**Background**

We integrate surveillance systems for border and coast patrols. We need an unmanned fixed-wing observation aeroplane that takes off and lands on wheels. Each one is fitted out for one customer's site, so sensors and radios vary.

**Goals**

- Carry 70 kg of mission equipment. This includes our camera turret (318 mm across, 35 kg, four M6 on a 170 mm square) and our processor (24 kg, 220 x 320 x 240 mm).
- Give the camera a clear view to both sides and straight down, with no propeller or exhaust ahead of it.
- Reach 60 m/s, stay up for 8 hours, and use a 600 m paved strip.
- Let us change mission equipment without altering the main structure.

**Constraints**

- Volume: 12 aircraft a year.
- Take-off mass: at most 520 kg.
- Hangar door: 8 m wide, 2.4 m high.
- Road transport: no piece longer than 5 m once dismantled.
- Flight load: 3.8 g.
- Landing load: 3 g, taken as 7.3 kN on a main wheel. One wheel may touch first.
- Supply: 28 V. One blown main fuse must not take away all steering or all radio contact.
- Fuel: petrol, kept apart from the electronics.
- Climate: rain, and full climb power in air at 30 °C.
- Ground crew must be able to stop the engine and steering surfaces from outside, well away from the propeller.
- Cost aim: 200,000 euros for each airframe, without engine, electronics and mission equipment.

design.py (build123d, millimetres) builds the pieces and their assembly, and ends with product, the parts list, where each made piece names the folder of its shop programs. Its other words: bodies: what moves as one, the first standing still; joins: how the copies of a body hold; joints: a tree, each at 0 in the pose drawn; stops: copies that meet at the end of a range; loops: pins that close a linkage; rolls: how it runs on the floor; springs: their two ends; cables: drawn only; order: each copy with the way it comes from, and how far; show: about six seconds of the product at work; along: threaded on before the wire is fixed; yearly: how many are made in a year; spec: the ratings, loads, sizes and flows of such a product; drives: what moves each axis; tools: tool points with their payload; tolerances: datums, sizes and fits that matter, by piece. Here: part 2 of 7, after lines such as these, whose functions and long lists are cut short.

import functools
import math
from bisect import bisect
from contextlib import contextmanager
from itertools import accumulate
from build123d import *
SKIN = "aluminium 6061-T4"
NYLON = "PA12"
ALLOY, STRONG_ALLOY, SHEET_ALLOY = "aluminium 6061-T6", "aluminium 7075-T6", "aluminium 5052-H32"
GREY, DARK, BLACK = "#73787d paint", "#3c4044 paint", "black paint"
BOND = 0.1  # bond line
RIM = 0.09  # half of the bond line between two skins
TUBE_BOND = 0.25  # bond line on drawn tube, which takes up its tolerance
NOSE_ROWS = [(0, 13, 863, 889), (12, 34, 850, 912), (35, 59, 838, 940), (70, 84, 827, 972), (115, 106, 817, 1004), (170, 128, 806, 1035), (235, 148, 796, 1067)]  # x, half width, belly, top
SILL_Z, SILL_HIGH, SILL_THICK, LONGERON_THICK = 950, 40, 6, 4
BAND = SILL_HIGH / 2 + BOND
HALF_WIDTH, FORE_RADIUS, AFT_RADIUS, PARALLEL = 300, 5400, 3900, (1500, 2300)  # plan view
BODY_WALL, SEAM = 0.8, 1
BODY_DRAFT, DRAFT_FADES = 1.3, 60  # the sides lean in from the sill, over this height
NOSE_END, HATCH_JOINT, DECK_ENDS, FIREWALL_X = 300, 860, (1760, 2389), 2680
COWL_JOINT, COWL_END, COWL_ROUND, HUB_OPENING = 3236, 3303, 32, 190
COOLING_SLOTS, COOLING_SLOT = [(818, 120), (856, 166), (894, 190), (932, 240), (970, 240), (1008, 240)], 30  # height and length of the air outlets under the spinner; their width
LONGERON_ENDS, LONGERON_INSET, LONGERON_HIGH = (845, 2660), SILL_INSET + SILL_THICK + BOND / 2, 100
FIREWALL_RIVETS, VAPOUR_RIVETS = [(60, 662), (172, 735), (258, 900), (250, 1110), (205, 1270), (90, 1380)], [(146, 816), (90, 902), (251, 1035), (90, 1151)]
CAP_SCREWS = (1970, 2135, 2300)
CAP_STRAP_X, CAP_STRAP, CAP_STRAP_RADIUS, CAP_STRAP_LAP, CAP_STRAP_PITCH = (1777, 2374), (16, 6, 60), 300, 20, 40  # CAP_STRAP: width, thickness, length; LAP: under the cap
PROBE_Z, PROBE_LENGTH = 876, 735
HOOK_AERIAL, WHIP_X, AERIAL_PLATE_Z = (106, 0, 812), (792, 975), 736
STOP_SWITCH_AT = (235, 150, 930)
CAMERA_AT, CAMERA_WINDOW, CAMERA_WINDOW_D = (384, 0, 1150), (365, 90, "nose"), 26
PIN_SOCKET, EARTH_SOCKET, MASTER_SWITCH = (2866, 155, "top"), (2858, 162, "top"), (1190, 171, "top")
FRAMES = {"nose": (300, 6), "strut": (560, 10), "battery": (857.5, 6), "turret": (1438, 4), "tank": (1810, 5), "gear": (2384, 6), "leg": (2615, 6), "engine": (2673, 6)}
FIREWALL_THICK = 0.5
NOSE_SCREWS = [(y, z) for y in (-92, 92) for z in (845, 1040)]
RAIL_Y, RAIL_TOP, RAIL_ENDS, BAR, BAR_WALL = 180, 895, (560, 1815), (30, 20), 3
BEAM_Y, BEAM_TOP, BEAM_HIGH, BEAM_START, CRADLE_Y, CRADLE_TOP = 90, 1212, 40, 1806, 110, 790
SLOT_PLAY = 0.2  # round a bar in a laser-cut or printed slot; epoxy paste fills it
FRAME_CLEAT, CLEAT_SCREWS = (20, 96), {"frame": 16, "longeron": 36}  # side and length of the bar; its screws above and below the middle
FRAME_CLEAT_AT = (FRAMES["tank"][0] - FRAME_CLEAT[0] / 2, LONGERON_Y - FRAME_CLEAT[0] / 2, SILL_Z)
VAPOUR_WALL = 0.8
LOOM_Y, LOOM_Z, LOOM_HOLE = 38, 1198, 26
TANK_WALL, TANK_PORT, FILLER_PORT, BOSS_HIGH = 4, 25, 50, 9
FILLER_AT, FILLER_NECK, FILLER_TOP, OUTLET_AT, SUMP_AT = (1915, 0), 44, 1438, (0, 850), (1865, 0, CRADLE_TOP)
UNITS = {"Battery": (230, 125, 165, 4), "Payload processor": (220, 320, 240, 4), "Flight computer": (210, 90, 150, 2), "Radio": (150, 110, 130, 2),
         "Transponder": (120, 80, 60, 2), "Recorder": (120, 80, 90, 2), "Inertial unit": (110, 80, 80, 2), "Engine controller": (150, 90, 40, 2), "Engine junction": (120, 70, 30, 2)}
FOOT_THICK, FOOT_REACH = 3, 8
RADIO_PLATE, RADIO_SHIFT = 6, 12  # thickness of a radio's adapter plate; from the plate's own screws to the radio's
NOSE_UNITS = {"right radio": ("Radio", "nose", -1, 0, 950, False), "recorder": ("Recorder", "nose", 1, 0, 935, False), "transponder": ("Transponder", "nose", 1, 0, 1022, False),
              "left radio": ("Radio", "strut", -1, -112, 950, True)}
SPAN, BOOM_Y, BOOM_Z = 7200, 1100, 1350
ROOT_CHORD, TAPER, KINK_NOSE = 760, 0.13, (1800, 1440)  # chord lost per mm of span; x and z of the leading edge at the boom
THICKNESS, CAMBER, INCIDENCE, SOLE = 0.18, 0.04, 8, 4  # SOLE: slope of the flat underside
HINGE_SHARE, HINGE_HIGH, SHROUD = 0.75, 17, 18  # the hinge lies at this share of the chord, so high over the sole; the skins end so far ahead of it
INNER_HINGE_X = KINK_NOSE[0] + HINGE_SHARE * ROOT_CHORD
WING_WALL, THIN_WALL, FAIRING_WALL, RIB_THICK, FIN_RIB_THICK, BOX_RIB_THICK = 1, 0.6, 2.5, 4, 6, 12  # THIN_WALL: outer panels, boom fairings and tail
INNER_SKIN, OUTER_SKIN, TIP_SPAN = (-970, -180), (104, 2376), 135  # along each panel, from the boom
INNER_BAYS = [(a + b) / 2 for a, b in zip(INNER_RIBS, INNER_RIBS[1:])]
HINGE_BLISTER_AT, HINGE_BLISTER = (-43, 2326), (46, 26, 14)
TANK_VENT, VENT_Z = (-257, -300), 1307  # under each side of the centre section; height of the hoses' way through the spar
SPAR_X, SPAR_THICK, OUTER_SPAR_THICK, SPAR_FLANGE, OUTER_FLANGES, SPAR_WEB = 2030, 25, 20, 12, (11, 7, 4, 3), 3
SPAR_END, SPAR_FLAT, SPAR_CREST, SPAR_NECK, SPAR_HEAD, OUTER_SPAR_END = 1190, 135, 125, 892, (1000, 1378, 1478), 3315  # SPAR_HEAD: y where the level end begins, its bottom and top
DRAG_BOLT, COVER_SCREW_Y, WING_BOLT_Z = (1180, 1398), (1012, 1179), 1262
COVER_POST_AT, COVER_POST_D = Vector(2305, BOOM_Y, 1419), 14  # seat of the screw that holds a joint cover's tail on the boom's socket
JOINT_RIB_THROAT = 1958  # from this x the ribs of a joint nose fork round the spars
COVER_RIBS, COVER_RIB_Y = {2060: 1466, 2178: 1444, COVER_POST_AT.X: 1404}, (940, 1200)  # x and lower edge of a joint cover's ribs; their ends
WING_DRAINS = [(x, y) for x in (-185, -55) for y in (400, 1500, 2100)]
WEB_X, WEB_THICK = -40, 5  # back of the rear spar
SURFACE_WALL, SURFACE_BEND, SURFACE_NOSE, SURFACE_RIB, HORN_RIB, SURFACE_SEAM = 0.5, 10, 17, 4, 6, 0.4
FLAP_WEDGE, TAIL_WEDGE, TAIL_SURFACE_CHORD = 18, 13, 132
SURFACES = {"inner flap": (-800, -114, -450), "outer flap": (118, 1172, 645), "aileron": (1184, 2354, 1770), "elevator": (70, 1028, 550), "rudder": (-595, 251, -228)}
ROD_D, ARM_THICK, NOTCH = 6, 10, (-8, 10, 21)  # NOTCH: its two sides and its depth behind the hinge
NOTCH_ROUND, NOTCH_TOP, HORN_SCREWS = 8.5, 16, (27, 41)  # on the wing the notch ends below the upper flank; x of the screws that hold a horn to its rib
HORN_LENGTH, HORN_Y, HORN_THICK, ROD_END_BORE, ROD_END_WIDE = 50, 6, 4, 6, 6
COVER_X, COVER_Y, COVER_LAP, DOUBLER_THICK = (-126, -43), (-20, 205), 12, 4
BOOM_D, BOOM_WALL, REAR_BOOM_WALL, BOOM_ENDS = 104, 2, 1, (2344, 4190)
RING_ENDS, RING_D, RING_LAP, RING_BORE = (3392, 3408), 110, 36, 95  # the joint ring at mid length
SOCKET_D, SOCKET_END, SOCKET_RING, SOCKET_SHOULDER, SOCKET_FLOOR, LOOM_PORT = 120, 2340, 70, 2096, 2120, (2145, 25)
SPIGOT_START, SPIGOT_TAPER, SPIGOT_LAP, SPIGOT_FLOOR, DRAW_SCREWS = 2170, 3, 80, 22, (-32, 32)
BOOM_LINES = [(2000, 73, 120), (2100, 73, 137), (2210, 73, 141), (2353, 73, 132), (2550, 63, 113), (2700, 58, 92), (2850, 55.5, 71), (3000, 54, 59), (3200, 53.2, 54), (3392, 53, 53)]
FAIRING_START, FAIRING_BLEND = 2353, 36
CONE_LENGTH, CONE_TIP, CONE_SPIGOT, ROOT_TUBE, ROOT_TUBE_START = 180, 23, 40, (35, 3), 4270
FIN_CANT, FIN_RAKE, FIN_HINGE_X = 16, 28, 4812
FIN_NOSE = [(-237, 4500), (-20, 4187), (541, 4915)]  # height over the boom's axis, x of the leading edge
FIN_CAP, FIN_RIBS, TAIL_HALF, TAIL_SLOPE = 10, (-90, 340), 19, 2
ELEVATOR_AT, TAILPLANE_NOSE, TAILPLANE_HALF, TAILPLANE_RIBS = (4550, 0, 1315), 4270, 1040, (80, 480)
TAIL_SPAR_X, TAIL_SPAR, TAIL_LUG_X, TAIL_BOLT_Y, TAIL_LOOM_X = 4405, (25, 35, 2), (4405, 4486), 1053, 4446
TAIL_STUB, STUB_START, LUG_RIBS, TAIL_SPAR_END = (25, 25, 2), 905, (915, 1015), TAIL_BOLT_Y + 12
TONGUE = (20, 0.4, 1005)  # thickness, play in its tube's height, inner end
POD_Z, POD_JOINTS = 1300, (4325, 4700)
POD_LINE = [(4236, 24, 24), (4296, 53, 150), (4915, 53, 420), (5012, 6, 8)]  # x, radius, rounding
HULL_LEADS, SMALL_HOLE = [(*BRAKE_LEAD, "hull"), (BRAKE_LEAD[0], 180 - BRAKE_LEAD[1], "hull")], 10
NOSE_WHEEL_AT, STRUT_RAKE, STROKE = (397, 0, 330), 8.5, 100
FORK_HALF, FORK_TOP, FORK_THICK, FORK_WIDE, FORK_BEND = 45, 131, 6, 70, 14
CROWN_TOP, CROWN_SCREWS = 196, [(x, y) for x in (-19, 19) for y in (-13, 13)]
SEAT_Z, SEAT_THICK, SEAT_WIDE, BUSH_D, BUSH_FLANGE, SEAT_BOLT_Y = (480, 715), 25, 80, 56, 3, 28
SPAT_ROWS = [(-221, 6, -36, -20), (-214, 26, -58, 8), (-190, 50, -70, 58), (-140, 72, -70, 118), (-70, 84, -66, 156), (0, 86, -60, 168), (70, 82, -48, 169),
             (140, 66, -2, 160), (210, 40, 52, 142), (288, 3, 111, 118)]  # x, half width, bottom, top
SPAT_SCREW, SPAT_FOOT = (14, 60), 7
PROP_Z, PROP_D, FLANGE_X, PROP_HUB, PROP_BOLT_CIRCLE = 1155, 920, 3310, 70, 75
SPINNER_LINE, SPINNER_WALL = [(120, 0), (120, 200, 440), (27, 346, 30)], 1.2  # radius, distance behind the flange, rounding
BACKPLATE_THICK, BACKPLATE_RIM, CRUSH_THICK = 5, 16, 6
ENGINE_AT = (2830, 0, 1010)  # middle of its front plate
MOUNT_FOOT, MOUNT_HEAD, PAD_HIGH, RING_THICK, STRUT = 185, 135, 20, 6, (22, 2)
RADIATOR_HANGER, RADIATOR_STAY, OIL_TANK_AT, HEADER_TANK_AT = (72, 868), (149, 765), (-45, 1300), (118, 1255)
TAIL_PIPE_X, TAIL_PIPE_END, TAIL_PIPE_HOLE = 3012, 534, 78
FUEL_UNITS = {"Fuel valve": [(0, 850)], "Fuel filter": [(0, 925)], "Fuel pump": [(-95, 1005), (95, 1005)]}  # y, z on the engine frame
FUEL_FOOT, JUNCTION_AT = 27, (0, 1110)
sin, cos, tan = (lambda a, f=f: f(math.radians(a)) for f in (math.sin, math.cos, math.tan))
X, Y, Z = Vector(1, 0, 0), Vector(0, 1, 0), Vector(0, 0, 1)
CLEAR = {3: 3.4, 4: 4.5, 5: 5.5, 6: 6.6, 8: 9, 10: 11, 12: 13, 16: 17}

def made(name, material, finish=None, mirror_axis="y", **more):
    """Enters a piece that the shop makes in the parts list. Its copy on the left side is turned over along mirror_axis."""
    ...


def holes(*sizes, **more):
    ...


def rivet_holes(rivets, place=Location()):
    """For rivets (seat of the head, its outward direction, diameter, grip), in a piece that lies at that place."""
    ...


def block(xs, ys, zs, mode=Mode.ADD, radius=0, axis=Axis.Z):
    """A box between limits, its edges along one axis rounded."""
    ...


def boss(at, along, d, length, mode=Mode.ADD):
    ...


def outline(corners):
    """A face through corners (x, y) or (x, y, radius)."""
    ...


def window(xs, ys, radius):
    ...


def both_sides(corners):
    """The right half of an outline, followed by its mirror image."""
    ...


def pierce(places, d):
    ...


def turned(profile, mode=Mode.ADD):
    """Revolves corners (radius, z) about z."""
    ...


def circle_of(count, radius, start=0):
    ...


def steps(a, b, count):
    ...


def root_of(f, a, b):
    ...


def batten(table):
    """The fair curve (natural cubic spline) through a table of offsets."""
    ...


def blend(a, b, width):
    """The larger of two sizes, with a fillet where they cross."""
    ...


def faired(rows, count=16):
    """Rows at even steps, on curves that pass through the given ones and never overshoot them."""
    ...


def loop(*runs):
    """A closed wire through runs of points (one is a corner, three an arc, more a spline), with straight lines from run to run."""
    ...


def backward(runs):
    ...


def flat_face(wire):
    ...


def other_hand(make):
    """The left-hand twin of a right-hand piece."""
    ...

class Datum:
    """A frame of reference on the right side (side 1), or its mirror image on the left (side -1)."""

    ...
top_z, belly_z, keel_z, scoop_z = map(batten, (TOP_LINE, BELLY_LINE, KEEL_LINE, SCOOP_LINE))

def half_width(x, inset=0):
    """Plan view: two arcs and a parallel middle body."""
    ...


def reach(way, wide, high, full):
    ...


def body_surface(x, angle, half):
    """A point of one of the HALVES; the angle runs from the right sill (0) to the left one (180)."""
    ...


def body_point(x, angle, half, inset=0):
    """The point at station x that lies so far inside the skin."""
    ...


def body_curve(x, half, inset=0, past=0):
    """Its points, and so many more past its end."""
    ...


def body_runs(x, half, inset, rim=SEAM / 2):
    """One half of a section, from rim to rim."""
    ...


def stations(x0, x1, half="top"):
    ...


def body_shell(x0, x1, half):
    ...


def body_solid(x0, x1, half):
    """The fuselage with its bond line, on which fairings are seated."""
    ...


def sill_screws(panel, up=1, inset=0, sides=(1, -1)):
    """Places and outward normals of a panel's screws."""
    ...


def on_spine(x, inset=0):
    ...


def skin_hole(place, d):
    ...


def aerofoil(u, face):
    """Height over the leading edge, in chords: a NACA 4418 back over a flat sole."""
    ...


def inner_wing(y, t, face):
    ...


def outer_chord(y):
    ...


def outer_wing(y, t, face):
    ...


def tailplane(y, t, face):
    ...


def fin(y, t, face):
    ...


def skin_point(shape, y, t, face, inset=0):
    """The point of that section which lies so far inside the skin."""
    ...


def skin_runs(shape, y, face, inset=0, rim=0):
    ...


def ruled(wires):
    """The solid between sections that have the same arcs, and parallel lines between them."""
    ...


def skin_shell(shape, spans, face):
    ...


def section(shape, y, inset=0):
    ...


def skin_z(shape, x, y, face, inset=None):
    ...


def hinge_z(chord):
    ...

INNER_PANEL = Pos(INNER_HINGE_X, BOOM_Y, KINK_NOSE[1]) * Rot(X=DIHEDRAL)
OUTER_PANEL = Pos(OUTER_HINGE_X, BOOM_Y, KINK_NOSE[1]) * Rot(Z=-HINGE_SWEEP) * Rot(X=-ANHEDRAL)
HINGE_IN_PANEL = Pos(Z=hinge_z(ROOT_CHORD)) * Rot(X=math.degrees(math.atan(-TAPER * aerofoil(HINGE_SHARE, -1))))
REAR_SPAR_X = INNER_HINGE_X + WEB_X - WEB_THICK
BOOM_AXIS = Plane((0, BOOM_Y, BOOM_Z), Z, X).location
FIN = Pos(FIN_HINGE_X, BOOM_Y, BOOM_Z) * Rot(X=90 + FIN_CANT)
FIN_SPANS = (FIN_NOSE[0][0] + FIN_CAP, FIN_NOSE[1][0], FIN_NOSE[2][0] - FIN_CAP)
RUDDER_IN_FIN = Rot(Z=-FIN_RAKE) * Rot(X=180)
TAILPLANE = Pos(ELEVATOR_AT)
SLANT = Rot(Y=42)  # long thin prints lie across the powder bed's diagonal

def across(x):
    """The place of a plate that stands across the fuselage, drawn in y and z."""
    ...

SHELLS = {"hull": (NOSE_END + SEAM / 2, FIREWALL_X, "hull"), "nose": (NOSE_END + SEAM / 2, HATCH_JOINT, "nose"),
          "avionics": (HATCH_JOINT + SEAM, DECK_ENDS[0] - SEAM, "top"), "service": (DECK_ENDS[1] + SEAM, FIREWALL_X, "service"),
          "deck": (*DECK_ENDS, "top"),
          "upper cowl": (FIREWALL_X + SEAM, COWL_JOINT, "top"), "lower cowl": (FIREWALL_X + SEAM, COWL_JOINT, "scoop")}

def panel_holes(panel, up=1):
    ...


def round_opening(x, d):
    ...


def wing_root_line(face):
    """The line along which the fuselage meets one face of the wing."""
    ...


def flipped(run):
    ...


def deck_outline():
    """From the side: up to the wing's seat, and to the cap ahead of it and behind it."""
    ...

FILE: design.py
@made("Right wing deck", SKIN, GREY)
def make_right_wing_deck():
    with BuildPart() as deck:
        add(body_shell(*SHELLS["deck"]))
        extrude(Plane.XZ * deck_outline(), 2 * HALF_WIDTH, dir=Y, mode=Mode.INTERSECT)
        for at, normal in sill_screws("deck", sides=(1,)):
            holes([at], -normal, CLEAR[4], BODY_WALL + 1)
        for x in CAP_STRAP_X:
            skin_hole(cap_strap_place(x, -CAP_STRAP_PITCH / 2), CLEAR[4])
    return deck.part


@made("Left wing deck", SKIN, GREY)
def make_left_wing_deck():
    return other_hand(make_right_wing_deck)


def cap_outline():
    line, (front, back, _) = wing_root_line(1), SHELLS["deck"]
    runs = [[Vector(front - 30, line[0].Y)], [Vector(p.X, p.Y) for p in line], [Vector(back + 30, line[-1].Y)]]
    return flat_face(loop(*runs, *map(flipped, runs[::-1])))


@made("Wing cap", SKIN, GREY)
def make_wing_cap():
    with BuildPart() as cap:
        add(body_shell(*SHELLS["deck"]))
        extrude(cap_outline(), 2 * SILL_Z, dir=Z, mode=Mode.INTERSECT)
        for at, normal in map(on_spine, CAP_SCREWS):
            holes([at], -normal, CLEAR[4], BODY_WALL + 1)
        for x, angle, half in (cap_strap_place(x, CAP_STRAP_PITCH / 2) for x in CAP_STRAP_X):
            for turn in (angle, 180 - angle):
                skin_hole((x, turn, half), CLEAR[4])
        holes([(*FILLER_AT, top_z(FILLER_AT[0]))], -Z, FILLER_PORT, BODY_WALL + 2)
    return cap.part


def cap_strap_place(x, along=0):
    """The place on the skin that lies so far above the middle of the right strap at that station."""
    edge = wing_root_line(1)[0 if x < SPAR_X else -1]
    seam = root_of(lambda a: body_point(x, a, "top", BODY_WALL).Y - edge.Y, 0, 90)
    run = along + CAP_STRAP_LAP - CAP_STRAP[2] / 2
    return x, root_of(lambda a: math.copysign((body_surface(x, a, "top") - body_surface(x, seam, "top")).length, a - seam) - run, 0, 90), "top"


@made("Cap strap", ALLOY)
def make_cap_strap():
    """A butt strap inside a deck: it holds one corner of the wing cap down against the suction over the wing."""
    wide, thick, length = CAP_STRAP
    arc, screw = (math.degrees(run / CAP_STRAP_RADIUS) for run in (length, CAP_STRAP_PITCH / 2))
    with BuildPart() as strap:
        revolve(Rot(Z=-arc / 2) * (Plane.XZ * window((CAP_STRAP_RADIUS - thick, CAP_STRAP_RADIUS), (-wide / 2, wide / 2), 0)), Axis.Z, arc)
        for out in (Vector(cos(screw), side * sin(screw)) for side in (1, -1)):
            holes([out * CAP_STRAP_RADIUS], -out, 4, thick + 0.5, "tap")
    return strap.part


@made("Upper cowl", SKIN, GREY)
def make_upper_cowl():
    with BuildPart() as cowl:
        add(body_shell(*SHELLS["upper cowl"]))
        panel_holes("cowl")
        for place in (PIN_SOCKET, EARTH_SOCKET):
            skin_hole(place, CLEAR[12])
    return cowl.part


@made("Lower cowl", SKIN, GREY)
def make_lower_cowl():
    """Its chin stands open below the gear fairing and feeds the radiator."""
    with BuildPart() as cowl:
        add(body_shell(*SHELLS["lower cowl"]))
        panel_holes("cowl", -1)
        extrude(round_opening(TAIL_PIPE_X, TAIL_PIPE_HOLE), SILL_Z, dir=Z, mode=Mode.SUBTRACT)
    return cowl.part


def cowl_tail_ring(x, tuck=0):
    """Points all round the cowl, drawn in by so much."""
    top, scoop = body_curve(x, "top"), body_curve(x, "scoop")
    right = [Vector(x, half_width(x) + (BAND - abs(z)) * tan(BODY_DRAFT), SILL_Z + z) for z in (-BAND / 2, 0, BAND / 2)]
    middle, high = (top_z(x) + scoop_z(x)) / 2, (top_z(x) - scoop_z(x)) / 2
    return [Vector(x, p.Y * (1 - tuck / half_width(x)), middle + (p.Z - middle) * (1 - tuck / high)) for p in right + top + flipped(right) + scoop[::-1]]


def cowl_tail_body(front, inset=0):
    """The cowl's lines, which round in to a flat face ahead of the spinner."""
    shoulder, length = COWL_END - COWL_ROUND, COWL_ROUND * math.pi / 2

    def ring(run):
        turn = math.degrees(max(run, 0) / COWL_ROUND)
        return cowl_tail_ring(shoulder + min(run, 0) + COWL_ROUND * sin(turn), COWL_ROUND * (1 - cos(turn)))
    widest, sections = ring(0), []
    girths = [0, *accumulate((b - a).length for a, b in zip(widest, widest[1:] + widest[:1]))]
    for run in steps(front - shoulder, length, 12):
        points, ahead = ring(run), ring(run - 0.01)
        moved = [p + (p - q).cross(points[(k + 1) % len(points)] - points[k - 1]).normalized() * inset for k, (p, q) in enumerate(zip(points, ahead))]
        if not sections or math.isclose(run, length):
            moved = [Vector(COWL_END - inset if sections else front - inset / 2, p.Y, p.Z) for p in moved]
        sections.append(Wire([Edge.make_spline(moved, periodic=True, parameters=girths)]))
    return Solid.make_loft(sections)


def cowl_tail_openings():
    """For the propeller's flange and the cooling air."""
    slots = [window((-long / 2, long / 2), (z - COOLING_SLOT / 2, z + COOLING_SLOT / 2), 12) for z, long in COOLING_SLOTS]
    return [across(COWL_END) * opening for opening in (Pos(Y=PROP_Z) * round_opening(0, HUB_OPENING), *slots)]


@made("Cowl tail", SKIN, GREY)
def make_cowl_tail():
    with BuildPart() as bowl:
        add(cowl_tail_body(COWL_JOINT + SEAM))
        add(cowl_tail_body(COWL_JOINT + SEAM, BODY_WALL), mode=Mode.SUBTRACT)
        for opening in cowl_tail_openings():
            extrude(opening, 2 * BODY_WALL, both=True, mode=Mode.SUBTRACT)
        for up in (1, -1):
            panel_holes("cowl tail", up)
    return bowl.part


def oval(x, wide, bottom, top, full=2.3, inset=0):
    points = [Vector(x, (wide - inset) * c * r, (top + bottom) / 2 + ((top - bottom) / 2 - inset) * s * r) for c, s in circle_of(24, 1, -90) for r in [reach((c, s), 1, 1, full)]]
    return Wire([Edge.make_spline(points, periodic=True, parameters=list(range(25)))])


def nose_section(x, wide, bottom, top, inset=0):
    """Round at the tip, and the fuselage's own section at the joint."""
    base = [body_surface(NOSE_END, a, "top") for a in steps(0, 180, 12)] + [body_surface(NOSE_END, a, "hull") for a in (180, 160, 142, 126, 112, 101, 90, 79, 68, 54, 38, 20, 0)]
    middle, high, share = (top_z(NOSE_END) + belly_z(NOSE_END)) / 2, (top_z(NOSE_END) - belly_z(NOSE_END)) / 2, min(x / NOSE_END, 1)
    units = [Vector(p.Y / half_width(NOSE_END), (p.Z - middle) / high) for p in base[19:] + base[:19]]
    units = [u * share + u.normalized() * (1 - share) for u in units]
    points = [Vector(x, u.X * (wide - inset), (top + bottom) / 2 + u.Y * ((top - bottom) / 2 - inset)) for u in units]
    return Wire([Edge.make_spline(points, periodic=True, parameters=list(range(len(points) + 1)))])


@made("Nose cone", NYLON, GREY)
def make_nose_cone():
    rows = [*NOSE_ROWS, (NOSE_END, half_width(NOSE_END), belly_z(NOSE_END), top_z(NOSE_END))]
    with BuildPart() as room:
        add(Solid.make_loft([nose_section(*row, inset=3.5) for row in faired(rows[2:], 10)]))
        split(bisect_by=Plane.YZ.offset(NOSE_END - 10), keep=Keep.BOTTOM)
        boss((NOSE_END - 20, 0, SILL_Z - 8), X, 230, 30)
        boss(HOOK_AERIAL, Z, 20, 22, Mode.SUBTRACT)
        boss(STOP_SWITCH_AT, -Y, 34, 14, Mode.SUBTRACT)
    with BuildPart() as cone:
        add(Solid.make_loft([nose_section(*row) for row in faired(rows, 12)]))
        boss(HOOK_AERIAL, Z, 16, 12)
        boss(STOP_SWITCH_AT, -Y, 30, 10)
        boss(STOP_SWITCH_AT, Y, 30, 10, Mode.SUBTRACT)
        add(room.part, mode=Mode.SUBTRACT)
        boss((-1, 0, PROBE_Z), X, 16.3, 40, Mode.SUBTRACT)
        boss(STOP_SWITCH_AT, -Y, 16.4, 20, Mode.SUBTRACT)
        boss(HOOK_AERIAL, Z, CLEAR[6], 24, Mode.SUBTRACT)
        for y, z in NOSE_SCREWS:
            boss((NOSE_END, y, z), -X, 6, 11, Mode.SUBTRACT)
    return cone.part


@made("Camera mount", NYLON, BLACK)
def make_camera_mount():
    """Seals the blister's window from inside and holds the camera behind it."""
    x, _, z = CAMERA_AT
    with BuildPart() as mount:
        block((x - 34, x + 36), (-19, 19), (z - 20, z + 20))
        add(Solid.make_loft([loop(*body_runs(v, "nose", BODY_WALL + 1.5 * BOND)) for v in stations(*SHELLS["nose"])[:22]]), mode=Mode.INTERSECT)
        boss((x - 40, 0, z), X, 24.2, 80, Mode.SUBTRACT)
    return mount.part


@made("Aerial plate", NYLON, GREY)
def make_aerial_plate():
    z = AERIAL_PLATE_Z
    with BuildPart() as plate:
        extrude(Plane.XZ * outline([(588, z + 45), (598, z, 6), (1010, z, 200), (1085, z + 15), (1085, z + 45)]), 45, both=True)
        extrude(window((590, 1080), (-40, 40), 36), SILL_Z, mode=Mode.INTERSECT)
        add(body_solid(560, 1120, "hull"), mode=Mode.SUBTRACT)
        for x in WHIP_X:
            boss((x, 0, z), Z, 7, 30, Mode.SUBTRACT)
    with BuildPart() as laid:
        add(plate.part.moved(SLANT))
    return laid.part


# ======== Wing skins and fairings
def cover_plane(wing):
    """The outside of the skin on the linkage's side, from the hinge line."""
    return Rot(Y=SOLE) * Pos(Z=-HINGE_HIGH) if wing else Pos(Z=-TAIL_HALF) * Rot(Y=-TAIL_SLOPE)


VENT_SEAT = Pos(Z=hinge_z(ROOT_CHORD)) * cover_plane(True) * Pos(*TANK_VENT)


def cover_place(hinge, kind):
    return hinge * Pos(Y=SURFACES[kind][2]) * cover_plane(kind not in ("elevator", "rudder"))


def servo_opening(hinge, kind):
    (x0, x1), (y0, y1), gap = COVER_X, COVER_Y, 0.6
    return cover_place(hinge, kind) * window((x0 - gap, x1 + gap), (y0 - gap, y1 + gap), 6)


def horn_notch(hinge, kind):
    y = HORN_Y + HORN_THICK / 2
    return cover_place(hinge, kind) * window((WEB_X + 9, 0), (y - 7, y + 7), 5)


def cone_radius(x):
    return BOOM_D / 2 - (BOOM_D / 2 - CONE_TIP) * max((x - BOOM_ENDS[1] - 40) / (CONE_LENGTH - 40), 0)


def boom_notch():
    """Where the boom's cone enters a fin."""
    def gap(x, y):
        inside = x > skin_point(fin, y, 0, 1, THIN_WALL).X
        return math.hypot(y, skin_z(fin, x, y, 1, THIN_WALL) if inside else 0) - cone_radius(x + FIN_HINGE_X) - 1
    start = Vector(BOOM_ENDS[1] + 85 - FIN_HINGE_X, 0)
    rays = [Vector(2 * cos(a), sin(a)) for a in steps(-100, 60, 8)]
    curve = [start + ray * root_of(lambda r: gap(*tuple(start + ray * r)[:2]), 1, 60) for ray in rays]
    front, radius = BOOM_ENDS[1] - FIN_HINGE_X, BOOM_D / 2 + 1.5
    return flat_face(loop([Vector(front - 30, -radius)], [Vector(front + 40, -radius), *curve, Vector(start.X, cone_radius(start.X + FIN_HINGE_X) + 2)], [Vector(front - 30, radius + 20)]))


def skin_openings(name):
    """What is cut out of each wing and tail skin."""
    if name == "inner":
        return [*(opening(Pos(Z=hinge_z(ROOT_CHORD)), "inner flap") for opening in (servo_opening, horn_notch)), VENT_SEAT * round_opening(0, SMALL_HOLE)]
    if name == "outer":
        return [opening(HINGE_IN_PANEL, kind) for kind in ("outer flap", "aileron") for opening in (servo_opening, horn_notch)]
    if name == "tailplane":
        return [servo_opening(Location(), "elevator"), servo_opening(Location(), "elevator").mirror(Plane.XZ)]
    if name == "fin outside":
        return [boom_notch()]
    lugs = window((TAIL_LUG_X[0] - 14 - FIN_HINGE_X, TAIL_LUG_X[1] + 14 - FIN_HINGE_X), (-47, -3), 5)
    return [boom_notch(), lugs, servo_opening(RUDDER_IN_FIN, "rudder")]


def lifting_skin(shape, spans, face, openings=None):
    with BuildPart() as skin:
        add(skin_shell(shape, spans, face))
        for opening in skin_openings(openings) if openings else ():
            extrude(opening, BOOM_D, both=True, mode=Mode.SUBTRACT)
    return skin.part


@made("Centre upper skin", SHEET_ALLOY, GREY)
def make_centre_upper_skin():
    half = (INNER_SKIN[1] - INNER_SKIN[0]) / 2
    edge = skin_point(inner_wing, 0, 2, 1)
    with BuildPart() as skin:
        add(lifting_skin(inner_wing, (-half, half), 1))
        split(bisect_by=Plane(edge - X * BOND, z_dir=skin_point(inner_wing, 0, 1.5, 1) - edge))
    return skin.part


@made("Right centre lower skin", SHEET_ALLOY, GREY)
def make_right_centre_lower_skin():
    with BuildPart() as skin:
        add(lifting_skin(inner_wing, INNER_SKIN, -1, "inner"))
        for y in INNER_BAYS:
            rivet_holes(box_web_rivets(y))
    return skin.part


@made("Left centre lower skin", SHEET_ALLOY, GREY)
def make_left_centre_lower_skin():
    return other_hand(make_right_centre_lower_skin)


@made("Right outer upper skin", SHEET_ALLOY, GREY)
def make_right_outer_upper_skin():
    with BuildPart() as skin:
        add(lifting_skin(outer_wing, OUTER_SKIN, 1))
        rivet_holes(shroud_rivets("skin"), shroud_place().inverse())
    return skin.part


@made("Left outer upper skin", SHEET_ALLOY, GREY)
def make_left_outer_upper_skin():
    return other_hand(make_right_outer_upper_skin)


@made("Right outer lower skin", SHEET_ALLOY, GREY)
def make_right_outer_lower_skin():
    sole = Datum(HINGE_IN_PANEL * cover_plane(True))
    with BuildPart() as skin:
        add(lifting_skin(outer_wing, OUTER_SKIN, -1, "outer"))
        holes([sole.point(x, y, 0) for x, y in WING_DRAINS], sole.way(Z), CLEAR[4], THIN_WALL + 1)
    return skin.part


@made("Left outer lower skin", SHEET_ALLOY, GREY)
def make_left_outer_lower_skin():
    return other_hand(make_right_outer_lower_skin)


def tip_section(out, inset=0):
    """The whole aerofoil beyond the aileron, which thins and rounds off toward the tip."""
    y = OUTER_SKIN[1] + 2 * RIM + out
    chord, full = outer_chord(y), math.sqrt(1 - (0.985 * out / TIP_SPAN) ** 2)
    front, back = 0.16 * (1 - full) + 2 * inset / chord, 1 - 0.03 * (1 - full) - 14 * inset / chord

    def point(t, face):
        u = t * t
        share = front + (back - front) * u
        half = (aerofoil(u, 1) - aerofoil(u, -1)) / 2 * (full - 16 * inset / chord)
        middle = (aerofoil(share, 1) + aerofoil(share, -1)) / 2
        return Vector((share - HINGE_SHARE) * chord, y, chord * (middle + face * half) + face * 0.7 * u)
    return loop([point(t, -1) for t in steps(1, 0, 14)] + [point(t, 1) for t in steps(0, 1, 14)[1:]])


LAMP_AT = Vector(-HINGE_SHARE * outer_chord(OUTER_SKIN[1] + 100) + 66, OUTER_SKIN[1] + 112, -3)


@made("Right wing tip", NYLON, GREY)
def make_right_wing_tip():
    end = OUTER_SKIN[1]
    with BuildPart() as tip:
        extrude(Face(section(outer_wing, end + 2 * RIM, THIN_WALL + BOND)), 20, dir=-Y)
        split(bisect_by=Plane.YZ.offset(WEB_X - 22), keep=Keep.BOTTOM)
        add(Solid.make_loft([tip_section(TIP_SPAN * sin(a)) for a in steps(0, 90, 7)]))
        add(Solid.make_loft([tip_section(out, FAIRING_WALL) for out in (5, 35, 65, 95)]), mode=Mode.SUBTRACT)
        block((-290, -130), (end - 21, end + 20), (-28, 8), Mode.SUBTRACT, 10, Axis.Y)
        block((LAMP_AT.X - 90, LAMP_AT.X + 56), (LAMP_AT.Y, LAMP_AT.Y + 40), (-60, 60), Mode.SUBTRACT)
        boss(LAMP_AT, -Y, 12.2, 30, Mode.SUBTRACT)
    with BuildPart() as laid:
        add(tip.part.moved(SLANT))
    return laid.part


@made("Left wing tip", NYLON, GREY)
def make_left_wing_tip():
    return other_hand(make_right_wing_tip)


@made("Hinge blister", NYLON, GREY)
def make_hinge_blister():
    long, wide, high = HINGE_BLISTER
    with BuildPart() as blister:
        with BuildSketch():
            SlotOverall(long, wide)
        extrude(amount=high)
        fillet(blister.edges().group_by(Axis.Z)[-1], high - 2)
    return blister.part


def hinge_blister_place():
    """On the plane rear part of the outer panel's upper skin."""
    x, y = HINGE_BLISTER_AT
    edge, outboard, ahead = (Vector(u, v, skin_z(outer_wing, u, v, 1, -BOND / 2)) for u, v in ((-SHROUD, y), (-SHROUD, y + 10), (-SHROUD - 10, y)))
    aft = (edge - ahead).normalized()
    return Plane(edge + aft * (x + SHROUD), aft, aft.cross(outboard - edge)).location

def joint_runs(share, face, inset):
    """The skin over the wing joint: a fair arc from the centre section to the outer panel."""
    def runs(place, shape, y):
        return [[(place * Pos(skin_point(shape, y, t, face, inset))).position for t in run] for run in (steps(0, 1, 12), [2])]
    ends = runs(INNER_PANEL, inner_wing, INNER_SKIN[1] + SEAM), runs(Pos(INNER_HINGE_X, BOOM_Y, KINK_NOSE[1]), inner_wing, 0), runs(OUTER_PANEL, outer_wing, OUTER_SKIN[0] - SEAM)
    return [[a * (1 - share) ** 2 + b * 2 * share * (1 - share) + c * share ** 2 for a, b, c in zip(*three)] for three in zip(*ends)]


fairing_wide, fairing_high = (batten([(row[0], row[k]) for row in rows]) for k, rows in ((1, BOOM_LINES[3:]), (2, BOOM_LINES)))


def on_boom_fairing(p, inset):
    """Lifts a point of the wing's back on to the head of the boom's fairing."""
    share = (p.Y - BOOM_Y) / (fairing_wide(p.X) - inset)
    ridge = BOOM_Z + (fairing_high(p.X) - inset) * math.sqrt(max(1 - share ** 2, 0))
    return Vector(p.X, p.Y, blend(p.Z, ridge, FAIRING_BLEND)) if p.X > BOOM_LINES[0][0] else p


def joint_loop(share, inset):
    (upper, top), (lower, bottom) = ([on_boom_fairing(p, inset) for p in run] for run in joint_runs(share, 1, inset)), joint_runs(share, -1, inset)
    return [bottom, lower[::-1] + upper[1:], top]


def nacelle(inset):
    """The bulge under the wing that covers a boom's socket."""
    radius, start = SOCKET_RING + 0.3 + FAIRING_WALL - inset, SPAR_X + 70
    arc = [Vector(radius * sin(a), 0, start - (220 - inset) * cos(a)) for a in steps(0, 90, 8)]
    side = loop(arc, [Vector(radius, 0, FAIRING_START - SEAM + inset)], [Vector(0, 0, FAIRING_START - SEAM + inset)])
    return Solid.revolve(Face(side), 360, Axis.Z).moved(BOOM_AXIS)


@functools.cache
def joint_fairing():
    shares = steps(0, 1, 4)
    with BuildPart() as bulge:
        add(nacelle(0))
        sole = [joint_runs(s, -1, FAIRING_WALL / 2) for s in shares]
        add(Solid.make_loft([loop(curve, [end[0] + (end[0] - curve[-1]) * 0.1], [end[0] + (end[0] - curve[-1]) * 0.1 + (joint_runs(s, 1, 0)[1][0] - end[0]) * 2])
                             for s, (curve, end) in zip(shares, sole)]), mode=Mode.SUBTRACT)
    with BuildPart() as fairing:
        add(Solid.make_loft([loop(*joint_loop(s, 0), *backward(joint_loop(s, FAIRING_WALL))) for s in steps(0, 1, 32)]))
        add(bulge.part)
        add(nacelle(FAIRING_WALL).split(Plane.XY.offset(BOOM_Z + 45), Keep.BOTTOM), mode=Mode.SUBTRACT)
        wide = fairing_wide(FAIRING_START) + SEAM
        block((FAIRING_START - SEAM / 2, FAIRING_START + 30), (BOOM_Y - wide, BOOM_Y + wide), (BOOM_Z - wide, BOOM_Z + 2 * wide), Mode.SUBTRACT)
    return fairing.part


def joint_screws(front, face):
    """Seats of a joint cover's screws, just under its outside."""
    x = SPAR_X + SPAR_THICK / 2 + (-6.5 if front else 6.5)
    inner, outer = COVER_SCREW_Y
    return [Vector(x, inner, SPAR_HEAD[2] + 9), Vector(x, outer, SPAR_HEAD[2] + 18)] if face > 0 else [Vector(x, inner, SPAR_HEAD[1] - 21), Vector(x, outer, SPAR_HEAD[1] - 10)]


@functools.cache
def joint_core():
    """The room inside the joint's skin and half of its wall, to which ribs are trimmed."""
    return Solid.make_loft([loop(*joint_loop(s, FAIRING_WALL / 2)) for s in steps(0, 1, 32)])


def joint_cover(front, faces, ribs=()):
    middle = SPAR_X + SPAR_THICK / 2
    halves = joint_fairing().split(Plane.YZ.offset(middle + (-SEAM if front else SEAM) / 2), Keep.BOTTOM if front else Keep.TOP)
    with BuildPart() as cover:
        add(ShapeList(halves if isinstance(halves, list) else halves.solids()).sort_by(Axis.Z)[-1 if 1 in faces else 0])
        for web in ribs:
            add(web)
        for face in faces:
            seat = SPAR_HEAD[2 if face > 0 else 1]
            for at in joint_screws(front, face):
                boss((at.X, at.Y, seat), Z * face, 11, abs(at.Z - seat) + 1.5)
                boss(at, Z * face, 8.2, 10, Mode.SUBTRACT)
                boss(at, Z * -face, CLEAR[4], 30, Mode.SUBTRACT)
    return cover.part


@made("Right joint nose", NYLON, GREY)
def make_right_joint_nose():
    """Two ribs carry its lift to screws in the top and the bottom of the spar."""
    with BuildPart() as ribs:
        for at in joint_screws(True, 1):
            block((0, at.X), (at.Y - RIB_THICK / 2, at.Y + RIB_THICK / 2), (0, 2 * BOOM_Z))
        block((JOINT_RIB_THROAT, REAR_SPAR_X), (0, SPAR_END), SPAR_HEAD[1:], Mode.SUBTRACT, 15, Axis.Y)
        add(joint_core(), mode=Mode.INTERSECT)
    return joint_cover(True, (1, -1), ribs.solids())


@made("Left joint nose", NYLON, GREY)
def make_left_joint_nose():
    return other_hand(make_right_joint_nose)


@made("Right joint cover", NYLON, GREY)
def make_right_joint_cover():
    """The last of its ribs stands on the boom's socket, and is screwed down there through a hollow post."""
    high = fairing_high(COVER_POST_AT.X)
    with BuildPart() as ribs:
        for x, low in COVER_RIBS.items():
            block((x - RIB_THICK / 2, x + RIB_THICK / 2), COVER_RIB_Y, (low, low + high))
        boss((COVER_POST_AT.X, BOOM_Y, BOOM_Z), Z, COVER_POST_D, high)
        boss((SPAR_X, BOOM_Y, BOOM_Z), X, SOCKET_D, SOCKET_END - SPAR_X, Mode.SUBTRACT)
        add(joint_core(), mode=Mode.INTERSECT)
    shell = joint_cover(False, (1,), ribs.solids())
    with BuildPart() as cover:
        add(shell)
        boss(COVER_POST_AT, Z, 8.2, high, Mode.SUBTRACT)
        boss(COVER_POST_AT, -Z, CLEAR[4], 30, Mode.SUBTRACT)
    return cover.part


@made("Left joint cover", NYLON, GREY)
def make_left_joint_cover():
    return other_hand(make_right_joint_cover)


@made("Right joint belly", NYLON, GREY)
def make_right_joint_belly():
    return joint_cover(False, (-1,))


@made("Left joint belly", NYLON, GREY)
def make_left_joint_belly():
    return other_hand(make_right_joint_belly)


def surface_corners(kind, y):
    """The wedge inside a surface's skin: trailing edge, lower and upper corner of the nose."""
    web = SURFACE_WALL - SURFACE_NOSE
    if kind in ("elevator", "rudder"):
        half = (TAIL_SURFACE_CHORD - web) * tan(TAIL_WEDGE / 2)
        return Vector(TAIL_SURFACE_CHORD, y, 0), Vector(web, y, -half), Vector(web, y, half)
    length, sole = (1 - HINGE_SHARE) * (ROOT_CHORD if kind == "inner flap" else outer_chord(y)), SURFACE_WALL - HINGE_HIGH
    return Vector(length, y, sole), Vector(web, y, sole), Vector(web, y, sole + (length - web) * tan(FLAP_WEDGE))


def surface_sheet(kind, y):
    tail, low, high = surface_corners(kind, y)
    sides = []
    for corner, face in ((low, -1), (high, 1)):
        along = (corner - tail).normalized()
        out, end = Y.cross(along) * face * SURFACE_WALL, tail + along * SURFACE_SEAM
        sides.append([corner, end, end + out, corner + out + along * ((-SURFACE_WALL - out.X) / along.X)])
    return [*sides[0], *sides[1][::-1]]


def surface_ends(kind):
    normal = Vector(sin(FIN_RAKE), cos(FIN_RAKE)) if kind == "rudder" else Y
    return [Plane((0, y, 0), z_dir=normal) for y in SURFACES[kind][:2]]


def surface_notch(kind):
    """Cut square to the lower flank."""
    return Rot(Y=-TAIL_WEDGE / 2 * (kind in ("elevator", "rudder"))) * window((-6 * SURFACE_NOSE, NOTCH[2]), [SURFACES[kind][2] + y for y in NOTCH[:2]], NOTCH_ROUND)


def surface_skin(kind):
    start, end, _ = SURFACES[kind]
    near, far = surface_sheet(kind, start - 90), surface_sheet(kind, end + 20)
    with BuildPart() as skin:
        add(Solid(Shell([Face(Wire.make_polygon(points)) for points in (near, far, *([near[k - 1], near[k], far[k], far[k - 1]] for k in range(8)))])).fix())
        for corners, radius in (((0, 7), SURFACE_BEND), ((3, 4), SURFACE_BEND + SURFACE_WALL)):
            fillet([min(skin.edges(), key=lambda e: (e.center() - (near[k] + far[k]) / 2).length) for k in corners], radius)
        for plane, keep in zip(surface_ends(kind), (Keep.TOP, Keep.BOTTOM)):
            split(bisect_by=plane, keep=keep)
        if kind in ("elevator", "rudder"):
            extrude(surface_notch(kind), 80, both=True, mode=Mode.SUBTRACT)
        else:
            extrude(Pos(Z=NOTCH_TOP) * surface_notch(kind), 80, dir=-Z, mode=Mode.SUBTRACT)
    return skin.part


@made("Right inner flap", SHEET_ALLOY, GREY)
def make_right_inner_flap():
    return surface_skin("inner flap")


@made("Left inner flap", SHEET_ALLOY, GREY)
def make_left_inner_flap():
    return other_hand(make_right_inner_flap)


@made("Right outer flap", SHEET_ALLOY, GREY)
def make_right_outer_flap():
    return surface_skin("outer flap")


@made("Left outer flap", SHEET_ALLOY, GREY)
def make_left_outer_flap():
    return other_hand(make_right_outer_flap)


@made("Right aileron", SHEET_ALLOY, GREY)
def make_right_aileron():
    return surface_skin("aileron")


@made("Left aileron", SHEET_ALLOY, GREY)
def make_left_aileron():
    return other_hand(make_right_aileron)


@made("Elevator", SHEET_ALLOY, GREY, "z")
def make_elevator():
    return surface_skin("elevator")


@made("Rudder", SHEET_ALLOY, GREY, "z")
def make_rudder():
    return surface_skin("rudder")


# ======== Booms and tail, outside
def boom_rivets(joint):
    """Six round each lap of a boom's tubes, in the boom's frame."""
    x, radius, grip = {"root": (BOOM_ENDS[0] + SPIGOT_LAP / 2, BOOM_D / 2, 5.4), "ring": (RING_ENDS[0] - RING_LAP / 2, BOOM_LINES[-1][1] + 0.05, 5.7),
                       "rear": (RING_ENDS[1] + RING_LAP / 2, BOOM_D / 2, 4.7), "cone": (BOOM_ENDS[1] - CONE_SPIGOT / 2, BOOM_D / 2, 3.4)}[joint]
    return [(Vector(out) * radius + Z * x, Vector(out), 4, grip) for out in circle_of(6, 1, 30)]


def boom_tube(start, end, wall, joints):
    with BuildPart() as boom:
        with BuildSketch(Plane.XY.offset(start)):
            Circle(BOOM_D / 2)
            Circle(BOOM_D / 2 - wall, mode=Mode.SUBTRACT)
        extrude(amount=end - start)
        for joint_name in joints:
            rivet_holes(boom_rivets(joint_name))
    return boom.part


@made("Boom", ALLOY, GREY)
def make_boom():
    return boom_tube(BOOM_ENDS[0], RING_ENDS[0], BOOM_WALL, ("root", "ring"))


@made("Rear boom", ALLOY, GREY)
def make_rear_boom():
    return boom_tube(RING_ENDS[1], BOOM_ENDS[1], REAR_BOOM_WALL, ("rear", "cone"))


@made("Boom ring", ALLOY, GREY)
def make_boom_ring():
    (front, back), (fore, aft), r = RING_ENDS, (BOOM_D / 2 - wall - TUBE_BOND for wall in (BOOM_WALL, REAR_BOOM_WALL)), RING_D / 2
    start, end = front - RING_LAP, back + RING_LAP
    with BuildPart() as ring:
        turned([(RING_BORE / 2, start), (fore - 1, start), (fore, start + 1), (fore, front), (r - 1, front), (r, front + 1), (r, back - 1), (r - 1, back), (aft, back), (aft, end - 1), (aft - 1, end), (RING_BORE / 2, end)])
        rivet_holes(boom_rivets("ring") + boom_rivets("rear"))
    return ring.part


def fairing_curve(x, inset=0):
    """One side of the boom fairing's section from keel to ridge, about the boom's axis: a quarter circle under a quarter ellipse."""
    wide, high = fairing_wide(x) - inset, fairing_high(x) - inset
    return [Vector(x, wide * cos(a), (high if a > 0 else wide) * sin(a)) for a in steps(-90, 90, 24)]


@made("Right boom fairing", SKIN, GREY)
def make_right_boom_fairing():
    """Each boom has a right and a left one, which are welded along keel and ridge."""
    with BuildPart() as shell:
        add(Solid.make_loft([loop(fairing_curve(x), fairing_curve(x, THIN_WALL)[::-1]) for x in stations(FAIRING_START, RING_ENDS[0] - 2 * BOND)]))
        split(bisect_by=Plane.ZX.offset(RIM))
        rivet_holes([rivet for rivet in boom_rivets("ring") if rivet[1].Y < 0], BOOM_AXIS.inverse() * Pos(0, BOOM_Y, BOOM_Z))
    return shell.part


@made("Left boom fairing", SKIN, GREY)
def make_left_boom_fairing():
    return other_hand(make_right_boom_fairing)


@made("Fairing former", ALLOY)
def make_fairing_former():
    """Stands on the boom's root and carries both halves of the fairing."""
    side = [Vector(p.Y, p.Z) for p in fairing_curve(FAIRING_START + RIB_THICK, THIN_WALL + BOND)]
    with BuildPart() as former:
        with BuildSketch():
            add(flat_face(loop(side, [Vector(-p.X, p.Y) for p in side[::-1]])))
            Circle(BOOM_D / 2 + 1.5 * BOND, mode=Mode.SUBTRACT)
            pierce([(0, 92)], 54)
        extrude(amount=RIB_THICK)
    return former.part


@made("Tail cone", ALLOY, GREY)
def make_tail_cone():
    start, spigot, bore = BOOM_ENDS[1], BOOM_D / 2 - REAR_BOOM_WALL - TUBE_BOND, ROOT_TUBE[0] / 2 + BOND
    with BuildPart() as cone:
        turned([(spigot - 2, start - CONE_SPIGOT), (spigot - 1, start - CONE_SPIGOT), (spigot, start - CONE_SPIGOT + 1), (spigot, start), (BOOM_D / 2, start), (BOOM_D / 2, start + 40, 150),
                (CONE_TIP, start + CONE_LENGTH), (bore + 0.5, start + CONE_LENGTH), (bore, start + CONE_LENGTH - 0.5), (bore, start + 95), (37.5, start + 95), (spigot - 2, start + 35)])
        rivet_holes(boom_rivets("cone"))
    return cone.part


@made("Right fin outer skin", SKIN, GREY)
def make_right_fin_outer_skin():
    return lifting_skin(fin, FIN_SPANS, -1, "fin outside")


@made("Left fin outer skin", SKIN, GREY)
def make_left_fin_outer_skin():
    return other_hand(make_right_fin_outer_skin)


@made("Right fin inner skin", SKIN, GREY)
def make_right_fin_inner_skin():
    return lifting_skin(fin, FIN_SPANS, 1, "fin inside")


@made("Left fin inner skin", SKIN, GREY)
def make_left_fin_inner_skin():
    return other_hand(make_right_fin_inner_skin)


RUDDER_NUTS = (-FIN_NOSE[2][0] / cos(FIN_RAKE) - 5, -FIN_NOSE[0][0] / cos(FIN_RAKE) + 5)


def fin_cap(up):
    """Closes a fin, covers the rudder's end and carries its hinge rod."""
    joint, tip = (FIN_SPANS[2], FIN_NOSE[2][0]) if up > 0 else (FIN_SPANS[0], FIN_NOSE[0][0])

    def whole(y):
        tail = Vector(y * tan(FIN_RAKE) + TAIL_SURFACE_CHORD / cos(FIN_RAKE), y, 1)
        return loop(*skin_runs(fin, y, 1), [tail], [tail - Z * 2], *backward(skin_runs(fin, y, -1)))
    hinge = Datum(RUDDER_IN_FIN)
    seat = hinge.point(0, RUDDER_NUTS[up < 0], 0)
    with BuildPart() as cap:
        extrude(Face(section(fin, joint + 2 * RIM * up, THIN_WALL + BOND)), 14, dir=hinge.way(Y) * up)
        split(bisect_by=Plane(hinge.point(WEB_X - WEB_THICK - BOND, 0, 0), z_dir=hinge.way(X)), keep=Keep.BOTTOM)
        add(ruled([whole(joint + 2 * RIM * up), whole(tip)]))
        boss(seat, hinge.way(Y) * up, 14, 11)
        boss(seat, hinge.way(Y) * up, ROD_D + 0.3, 24, Mode.SUBTRACT)
    return cap.part


@made("Fin top cap", NYLON, GREY, "z")
def make_fin_top_cap():
    return fin_cap(1)


@made("Fin bottom cap", NYLON, GREY, "z")
def make_fin_bottom_cap():
    return fin_cap(-1)


@made("Tailplane upper skin", SHEET_ALLOY, GREY)
def make_tailplane_upper_skin():
    return lifting_skin(tailplane, (-TAILPLANE_HALF, TAILPLANE_HALF), 1)


@made("Tailplane lower skin", SHEET_ALLOY, GREY)
def make_tailplane_lower_skin():
    return lifting_skin(tailplane, (-TAILPLANE_HALF, TAILPLANE_HALF), -1, "tailplane")


@made("Right tailplane root", NYLON, GREY)
def make_right_tailplane_root():
    """End rib and fairing against the canted fin; spar and stub spar pass through it to the fin's two lugs."""
    end, home = TAILPLANE_HALF, TAILPLANE.inverse()
    spar, stub = (x - ELEVATOR_AT[0] for x in TAIL_LUG_X)
    with BuildPart() as root:
        extrude(Face(section(tailplane, end - 12, THIN_WALL + BOND)), 14, dir=Y)
        split(bisect_by=Plane.YZ.offset(WEB_X - 32), keep=Keep.BOTTOM)
        extrude(Face(section(tailplane, end + 2 * RIM)), 62, dir=Y)
        split(bisect_by=Plane.YZ.offset(WEB_X), keep=Keep.BOTTOM)
        add(ruled([section(fin, y, -0.8) for y in FIN_SPANS]).moved(home * FIN), mode=Mode.SUBTRACT)
        add(Solid.make_cone(BOOM_D / 2 + 1, CONE_TIP + 1, CONE_LENGTH - 40, Plane.XY.offset(BOOM_ENDS[1] + 40)).moved(home * BOOM_AXIS), mode=Mode.SUBTRACT)
        for x, (wide, high, _) in ((spar, TAIL_SPAR), (stub, TAIL_STUB)):
            block((x - wide / 2 - SLOT_PLAY, x + wide / 2 + SLOT_PLAY), (end - 20, end + 70), (-high / 2 - SLOT_PLAY, high / 2 + SLOT_PLAY), Mode.SUBTRACT)
            boss((x, TAIL_BOLT_Y, 0), -Z, 15, 40, Mode.SUBTRACT)
        block((stub - TONGUE[0] / 2 - 0.3, stub + TONGUE[0] / 2 + 0.3), (TAIL_SPAR_END, end + 70), (0, TAIL_SPAR[1] / 2 + 1), Mode.SUBTRACT)
        boss((TAIL_LOOM_X - ELEVATOR_AT[0], end - 20, 0), Y, 26, 90, Mode.SUBTRACT)
        block((spar - 85, spar - 22), (end - 20, end + 70), (-12, 12), Mode.SUBTRACT, 8, Axis.Y)
    return root.part


@made("Left tailplane root", NYLON, GREY)
def make_left_tailplane_root():
    return other_hand(make_right_tailplane_root)


def pod_piece(front, back):
    """A length of the pod on the tailplane's middle."""
    (nose_x, *_), (tail_x, *_) = POD_LINE[0], POD_LINE[-1]
    inside = [(nose_x + 5, 0), (nose_x + 5, POD_LINE[0][1] - 6), *((x, r - 3, rounding) for x, r, rounding in POD_LINE[1:-1]), (tail_x - 8, POD_LINE[-1][1]), (tail_x - 8, 0)]
    with BuildPart() as pod:
        with BuildSketch(Plane((0, 0, POD_Z), X, Y)):
            add(outline([(nose_x, 0), *POD_LINE, (tail_x, 0), *inside[::-1]]))
            add(window((front, back), (-80, 80), 0), mode=Mode.INTERSECT)
        revolve(axis=Axis((0, 0, POD_Z), X))
        extrude(Face(section(tailplane, -80, -BOND)).moved(TAILPLANE), 160, dir=Y, mode=Mode.SUBTRACT)
        extrude(TAILPLANE * Plane.XZ.location * window((-SHROUD - 1, 0.3 - SHROUD), (-TAIL_HALF - 1, TAIL_HALF + 1), 0), 80, both=True, mode=Mode.SUBTRACT)
        block((ELEVATOR_AT[0] - 30, ELEVATOR_AT[0] + 6), (-80, 80), (ELEVATOR_AT[2] - 5, ELEVATOR_AT[2] + 5), Mode.SUBTRACT)
    return pod.part


@made("Pod nose", NYLON, GREY)
def make_pod_nose():
    return pod_piece(POD_LINE[0][0] - 1, POD_JOINTS[0] - BOND)


@made("Pod body", NYLON, GREY)
def make_pod_body():
    with BuildPart() as pod:
        add(pod_piece(*POD_JOINTS))
        boss((POD_JOINTS[1], 0, POD_Z), -X, 103, 5)
        boss((POD_JOINTS[1], 0, POD_Z), -X, 80.2, 5, Mode.SUBTRACT)
    return pod.part


@made("Pod tail", NYLON, GREY)
def make_pod_tail():
    at = Vector(POD_JOINTS[1], 0, POD_Z)
    with BuildPart() as pod:
        add(pod_piece(POD_JOINTS[1], POD_LINE[-1][0] + 1))
        boss(at, X, 103, 4)
        boss(at, -X, 80, 5)
        boss(at - X * 5, X, 40.2, 10, Mode.SUBTRACT)
    return pod.part


# ======== Nose wheel fairing and spinner
def spat(aft):
    x, z = SPAT_SCREW[0] * aft, SPAT_SCREW[1]
    inside = [(-208, 26, -56, 8), *SPAT_ROWS[2:-1], (262, 14, 92, 126)]
    with BuildPart() as half:
        add(Solid.make_loft([oval(*row, full=2.9) for row in faired(SPAT_ROWS)]))
        add(Solid.make_loft([oval(*row, full=2.9, inset=3.5) for row in faired(inside)]), mode=Mode.SUBTRACT)
        split(bisect_by=Plane.YZ.offset(aft * 0.2), keep=Keep.TOP if aft > 0 else Keep.BOTTOM)
        block((-118, 124), (-FORK_HALF, FORK_HALF), (-120, 10), Mode.SUBTRACT, 25)
        block((-29, 29), (-23, 23), (FORK_TOP, CROWN_TOP), Mode.SUBTRACT, 6)
        for side in (1, -1):
            foot = Vector(x, side * (FORK_HALF + FORK_THICK), z)
            boss(foot, Y * side, 18, 33.5)
            boss(foot, Y * side, CLEAR[5], 8, Mode.SUBTRACT)
            boss(foot + Y * side * SPAT_FOOT, Y * side, 11, 40, Mode.SUBTRACT)
    return half.part


@made("Spat nose", NYLON, GREY)
def make_spat_nose():
    return spat(-1)


@made("Spat tail", NYLON, GREY)
def make_spat_tail():
    return spat(1)


SPINNER_SCREWS = [Vector(x, y, 0) for x, y in circle_of(6, 1, 30)]
SPINNER_ON_HUB = Pos(Z=SPINNER_LINE[-1][1]) * Rot(X=180)


def spinner_profile(inset=0):
    """Corners (radius, distance from the tip), from the axis to the rim."""
    (radius, _), (_, shoulder, sweep), (tip, length, rounding) = SPINNER_LINE
    cone = math.degrees(math.atan2(radius - tip, length - shoulder))
    return [(0, inset), (tip - inset * tan(45 - cone / 2), inset, rounding - inset), (radius - inset, length - shoulder + inset * tan(cone / 2), sweep - inset), (radius - inset, length)]


def blade_opening():
    length = SPINNER_LINE[-1][1]
    return Plane.YZ * window((-36, 36), (length - BACKPLATE_THICK - PROP_HUB - 1, length + 30), 24)


@made("Spinner", SHEET_ALLOY, "white paint")
def make_spinner():
    radius, length = SPINNER_LINE[0][0], SPINNER_LINE[-1][1]
    with BuildPart() as spinner:
        turned(spinner_profile() + spinner_profile(SPINNER_WALL)[::-1])
        boss(-Z, Z, CLEAR[6], 4, Mode.SUBTRACT)
        extrude(blade_opening(), 2 * radius, both=True, mode=Mode.SUBTRACT)
        for out in SPINNER_SCREWS:
            holes([out * radius + Z * (length - BACKPLATE_RIM * 0.65)], -out, CLEAR[4], 3)
    return spinner.part


# ======== Fuselage structure
def frame_half(xs, half, inset):
    """One half of a frame's edge: it fits the skin at both of its faces."""
    middle = Vector(0, SILL_Z)
    return [min((Vector(p.Y, p.Z) for p in pair), key=lambda p: (p - middle).length) for pair in zip(*(body_curve(x, half, inset) for x in xs))]


def frame_face(x, thick):
    top, belly = (frame_half((x, x + thick), half, BODY_WALL + BOND) for half in ("top", "hull"))
    y = min(half_width(v, BODY_WALL + BOND + SILL_THICK) for v in (x, x + thick))
    left, right = ([[Vector(side * y, SILL_Z - side * BAND)], [Vector(side * y, SILL_Z + side * BAND)]] for side in (-1, 1))
    return flat_face(loop(top, *left, belly[::-1], *right))


def bar_slots(y, top, high=BAR[1]):
    return [window((side * y - BAR[0] / 2 - SLOT_PLAY, side * y + BAR[0] / 2 + SLOT_PLAY), (top - high - SLOT_PLAY, top + SLOT_PLAY), 0) for side in (1, -1)]


def twin_windows(ys, zs, radius):
    return [window([side * y for y in ys], zs, radius) for side in (1, -1)]


def on_longerons(name):
    return LONGERON_ENDS[0] < FRAMES[name][0] < LONGERON_ENDS[1]


def frame(name, windows, rounds=(), drilled=(), top=None, kind="tap", rivets=()):
    x, thick = FRAMES[name]
    with BuildPart() as plate:
        with BuildSketch():
            add(frame_face(x, thick))
            add(windows, mode=Mode.SUBTRACT)
            if on_longerons(name):
                y, half = min(half_width(v, LONGERON_INSET + LONGERON_THICK + BOND / 2) for v in (x, x + thick)), LONGERON_HIGH / 2 + SLOT_PLAY
                add(twin_windows((y, 2 * HALF_WIDTH), (SILL_Z - half, SILL_Z + half), 0), mode=Mode.SUBTRACT)
            if top:
                add(window((-2 * HALF_WIDTH, 2 * HALF_WIDTH), (top, 2 * top), 0), mode=Mode.SUBTRACT)
            for places, d in rounds:
                pierce(places, d)
        extrude(amount=thick / 2, both=True)
        for places, d in drilled:
            holes([(*p, thick / 2) for p in places], -Z, d, thick, kind)
        rivet_holes(rivets, across(x + thick / 2))
    return plate.part


def feet(name, x=0, y=0):
    """The screws of a boxed unit."""
    length, width, _, count = UNITS[name]
    return [(x + u * (length / 2 + FOOT_REACH), y + v * (width / 2 - 15)) for u in (-1, 1) for v in ((-1, 1) if count == 4 else (0,))]


def four(x, y=None, up=0):
    return [(u * x, up + v * (y or x)) for u in (1, -1) for v in (1, -1)]


def seat_bolt_z(seat):
    return NOSE_WHEEL_AT[2] + (seat + SEAT_THICK / 2) / cos(STRUT_RAKE) - (FRAMES["strut"][0] - NOSE_WHEEL_AT[0]) * tan(STRUT_RAKE)


MOUNT_BOLTS = four(MOUNT_FOOT, up=ENGINE_AT[2])
TANK_SCREWS = [(y + side * half, z) for (y, z), half in ((OIL_TANK_AT, 110), (HEADER_TANK_AT, 48)) for side in (-1, 1)]  # of oil tank and header tank
FUEL_SCREWS = [(y + side * 2 * FUEL_FOOT, z + side * FUEL_FOOT) for places in FUEL_UNITS.values() for y, z in places for side in (-1, 1)]


def nose_seat(name):
    _, host, face, y, z, on_end = NOSE_UNITS[name]
    return Plane((FRAMES[host][0] + FRAMES[host][1] * (face > 0), y, z), Z if on_end else Y, X * face).location


def nose_unit_place(name):
    """A radio stands on its adapter plate, the others on the frame itself."""
    return nose_seat(name) * Pos(0, RADIO_SHIFT, RADIO_PLATE) if NOSE_UNITS[name][0] == "Radio" else nose_seat(name)


def nose_unit_screws(host):
    return [(p.Y, p.Z) for name, (unit, on, *_) in NOSE_UNITS.items() if on == host for foot in feet(unit) for p in [Datum(nose_seat(name)).point(*foot, 0)]]


def wall_rivets(name):
    """Those of the firewall on the engine frame, or of the vapour wall on the tank frame."""
    x, thick = FRAMES[name]
    places, face, out, sheet = (FIREWALL_RIVETS, x + thick, X, FIREWALL_THICK) if name == "engine" else (VAPOUR_RIVETS, x, -X, VAPOUR_WALL)
    return [(Vector(face, y, z) + out * sheet, out, 3, thick + sheet) for y, z in both_sides(places)]


@made("Nose frame", ALLOY)
def make_nose_frame():
    windows = [window((-62, 62), (826, 886), 20), window((-52, 52), (905, 1055), 20), *twin_windows((102, 140), (880, 1005), 15)]
    return frame("nose", windows, [(NOSE_SCREWS, CLEAR[5])], [(nose_unit_screws("nose"), 5)])


@made("Strut frame", ALLOY)
def make_strut_frame():
    right = [window((60, 150), (925, 1075), 35), window((60, 135), (830, 895), 25)]
    left = [window((-135, -60), (1058, 1122), 25), window((-150, -75), (890, 1010), 30), window((-125, -58), (812, 850), 15)]
    return frame("strut", [*bar_slots(RAIL_Y, RAIL_TOP), *right, *left], [([(y, seat_bolt_z(seat)) for seat in SEAT_Z for y in (-SEAT_BOLT_Y, SEAT_BOLT_Y)], CLEAR[8])], [(nose_unit_screws("strut"), 5)])


def hoop(name):
    x, _ = FRAMES[name]
    arch = frame_half((x,), "top", 32)
    return frame(name, [*bar_slots(RAIL_Y, RAIL_TOP), window((-145, 145), (795, 895), 30), flat_face(loop(arch, [Vector(arch[-1].X, RAIL_TOP + 25)], [Vector(arch[0].X, RAIL_TOP + 25)]))])


@made("Battery frame", ALLOY)
def make_battery_frame():
    return hoop("battery")


@made("Turret frame", ALLOY)
def make_turret_frame():
    return hoop("turret")


LOOM_HOLES = [(side * LOOM_Y, LOOM_Z) for side in (1, -1)], LOOM_HOLE


@made("Tank frame", ALLOY)
def make_tank_frame():
    slots = [*bar_slots(RAIL_Y, RAIL_TOP), *bar_slots(BEAM_Y, BEAM_TOP, BEAM_HIGH), *bar_slots(CRADLE_Y, CRADLE_TOP)]
    cleats = four(FRAME_CLEAT_AT[1], CLEAT_SCREWS["frame"], SILL_Z), CLEAR[8]
    return frame("tank", [*slots, *twin_windows((115, 245), (925, 1145), 35), window((-65, 65), (925, 1145), 35), window((-140, 140), (820, 890), 30)], [LOOM_HOLES, cleats],
                 top=BEAM_TOP + 25, rivets=wall_rivets("tank"))
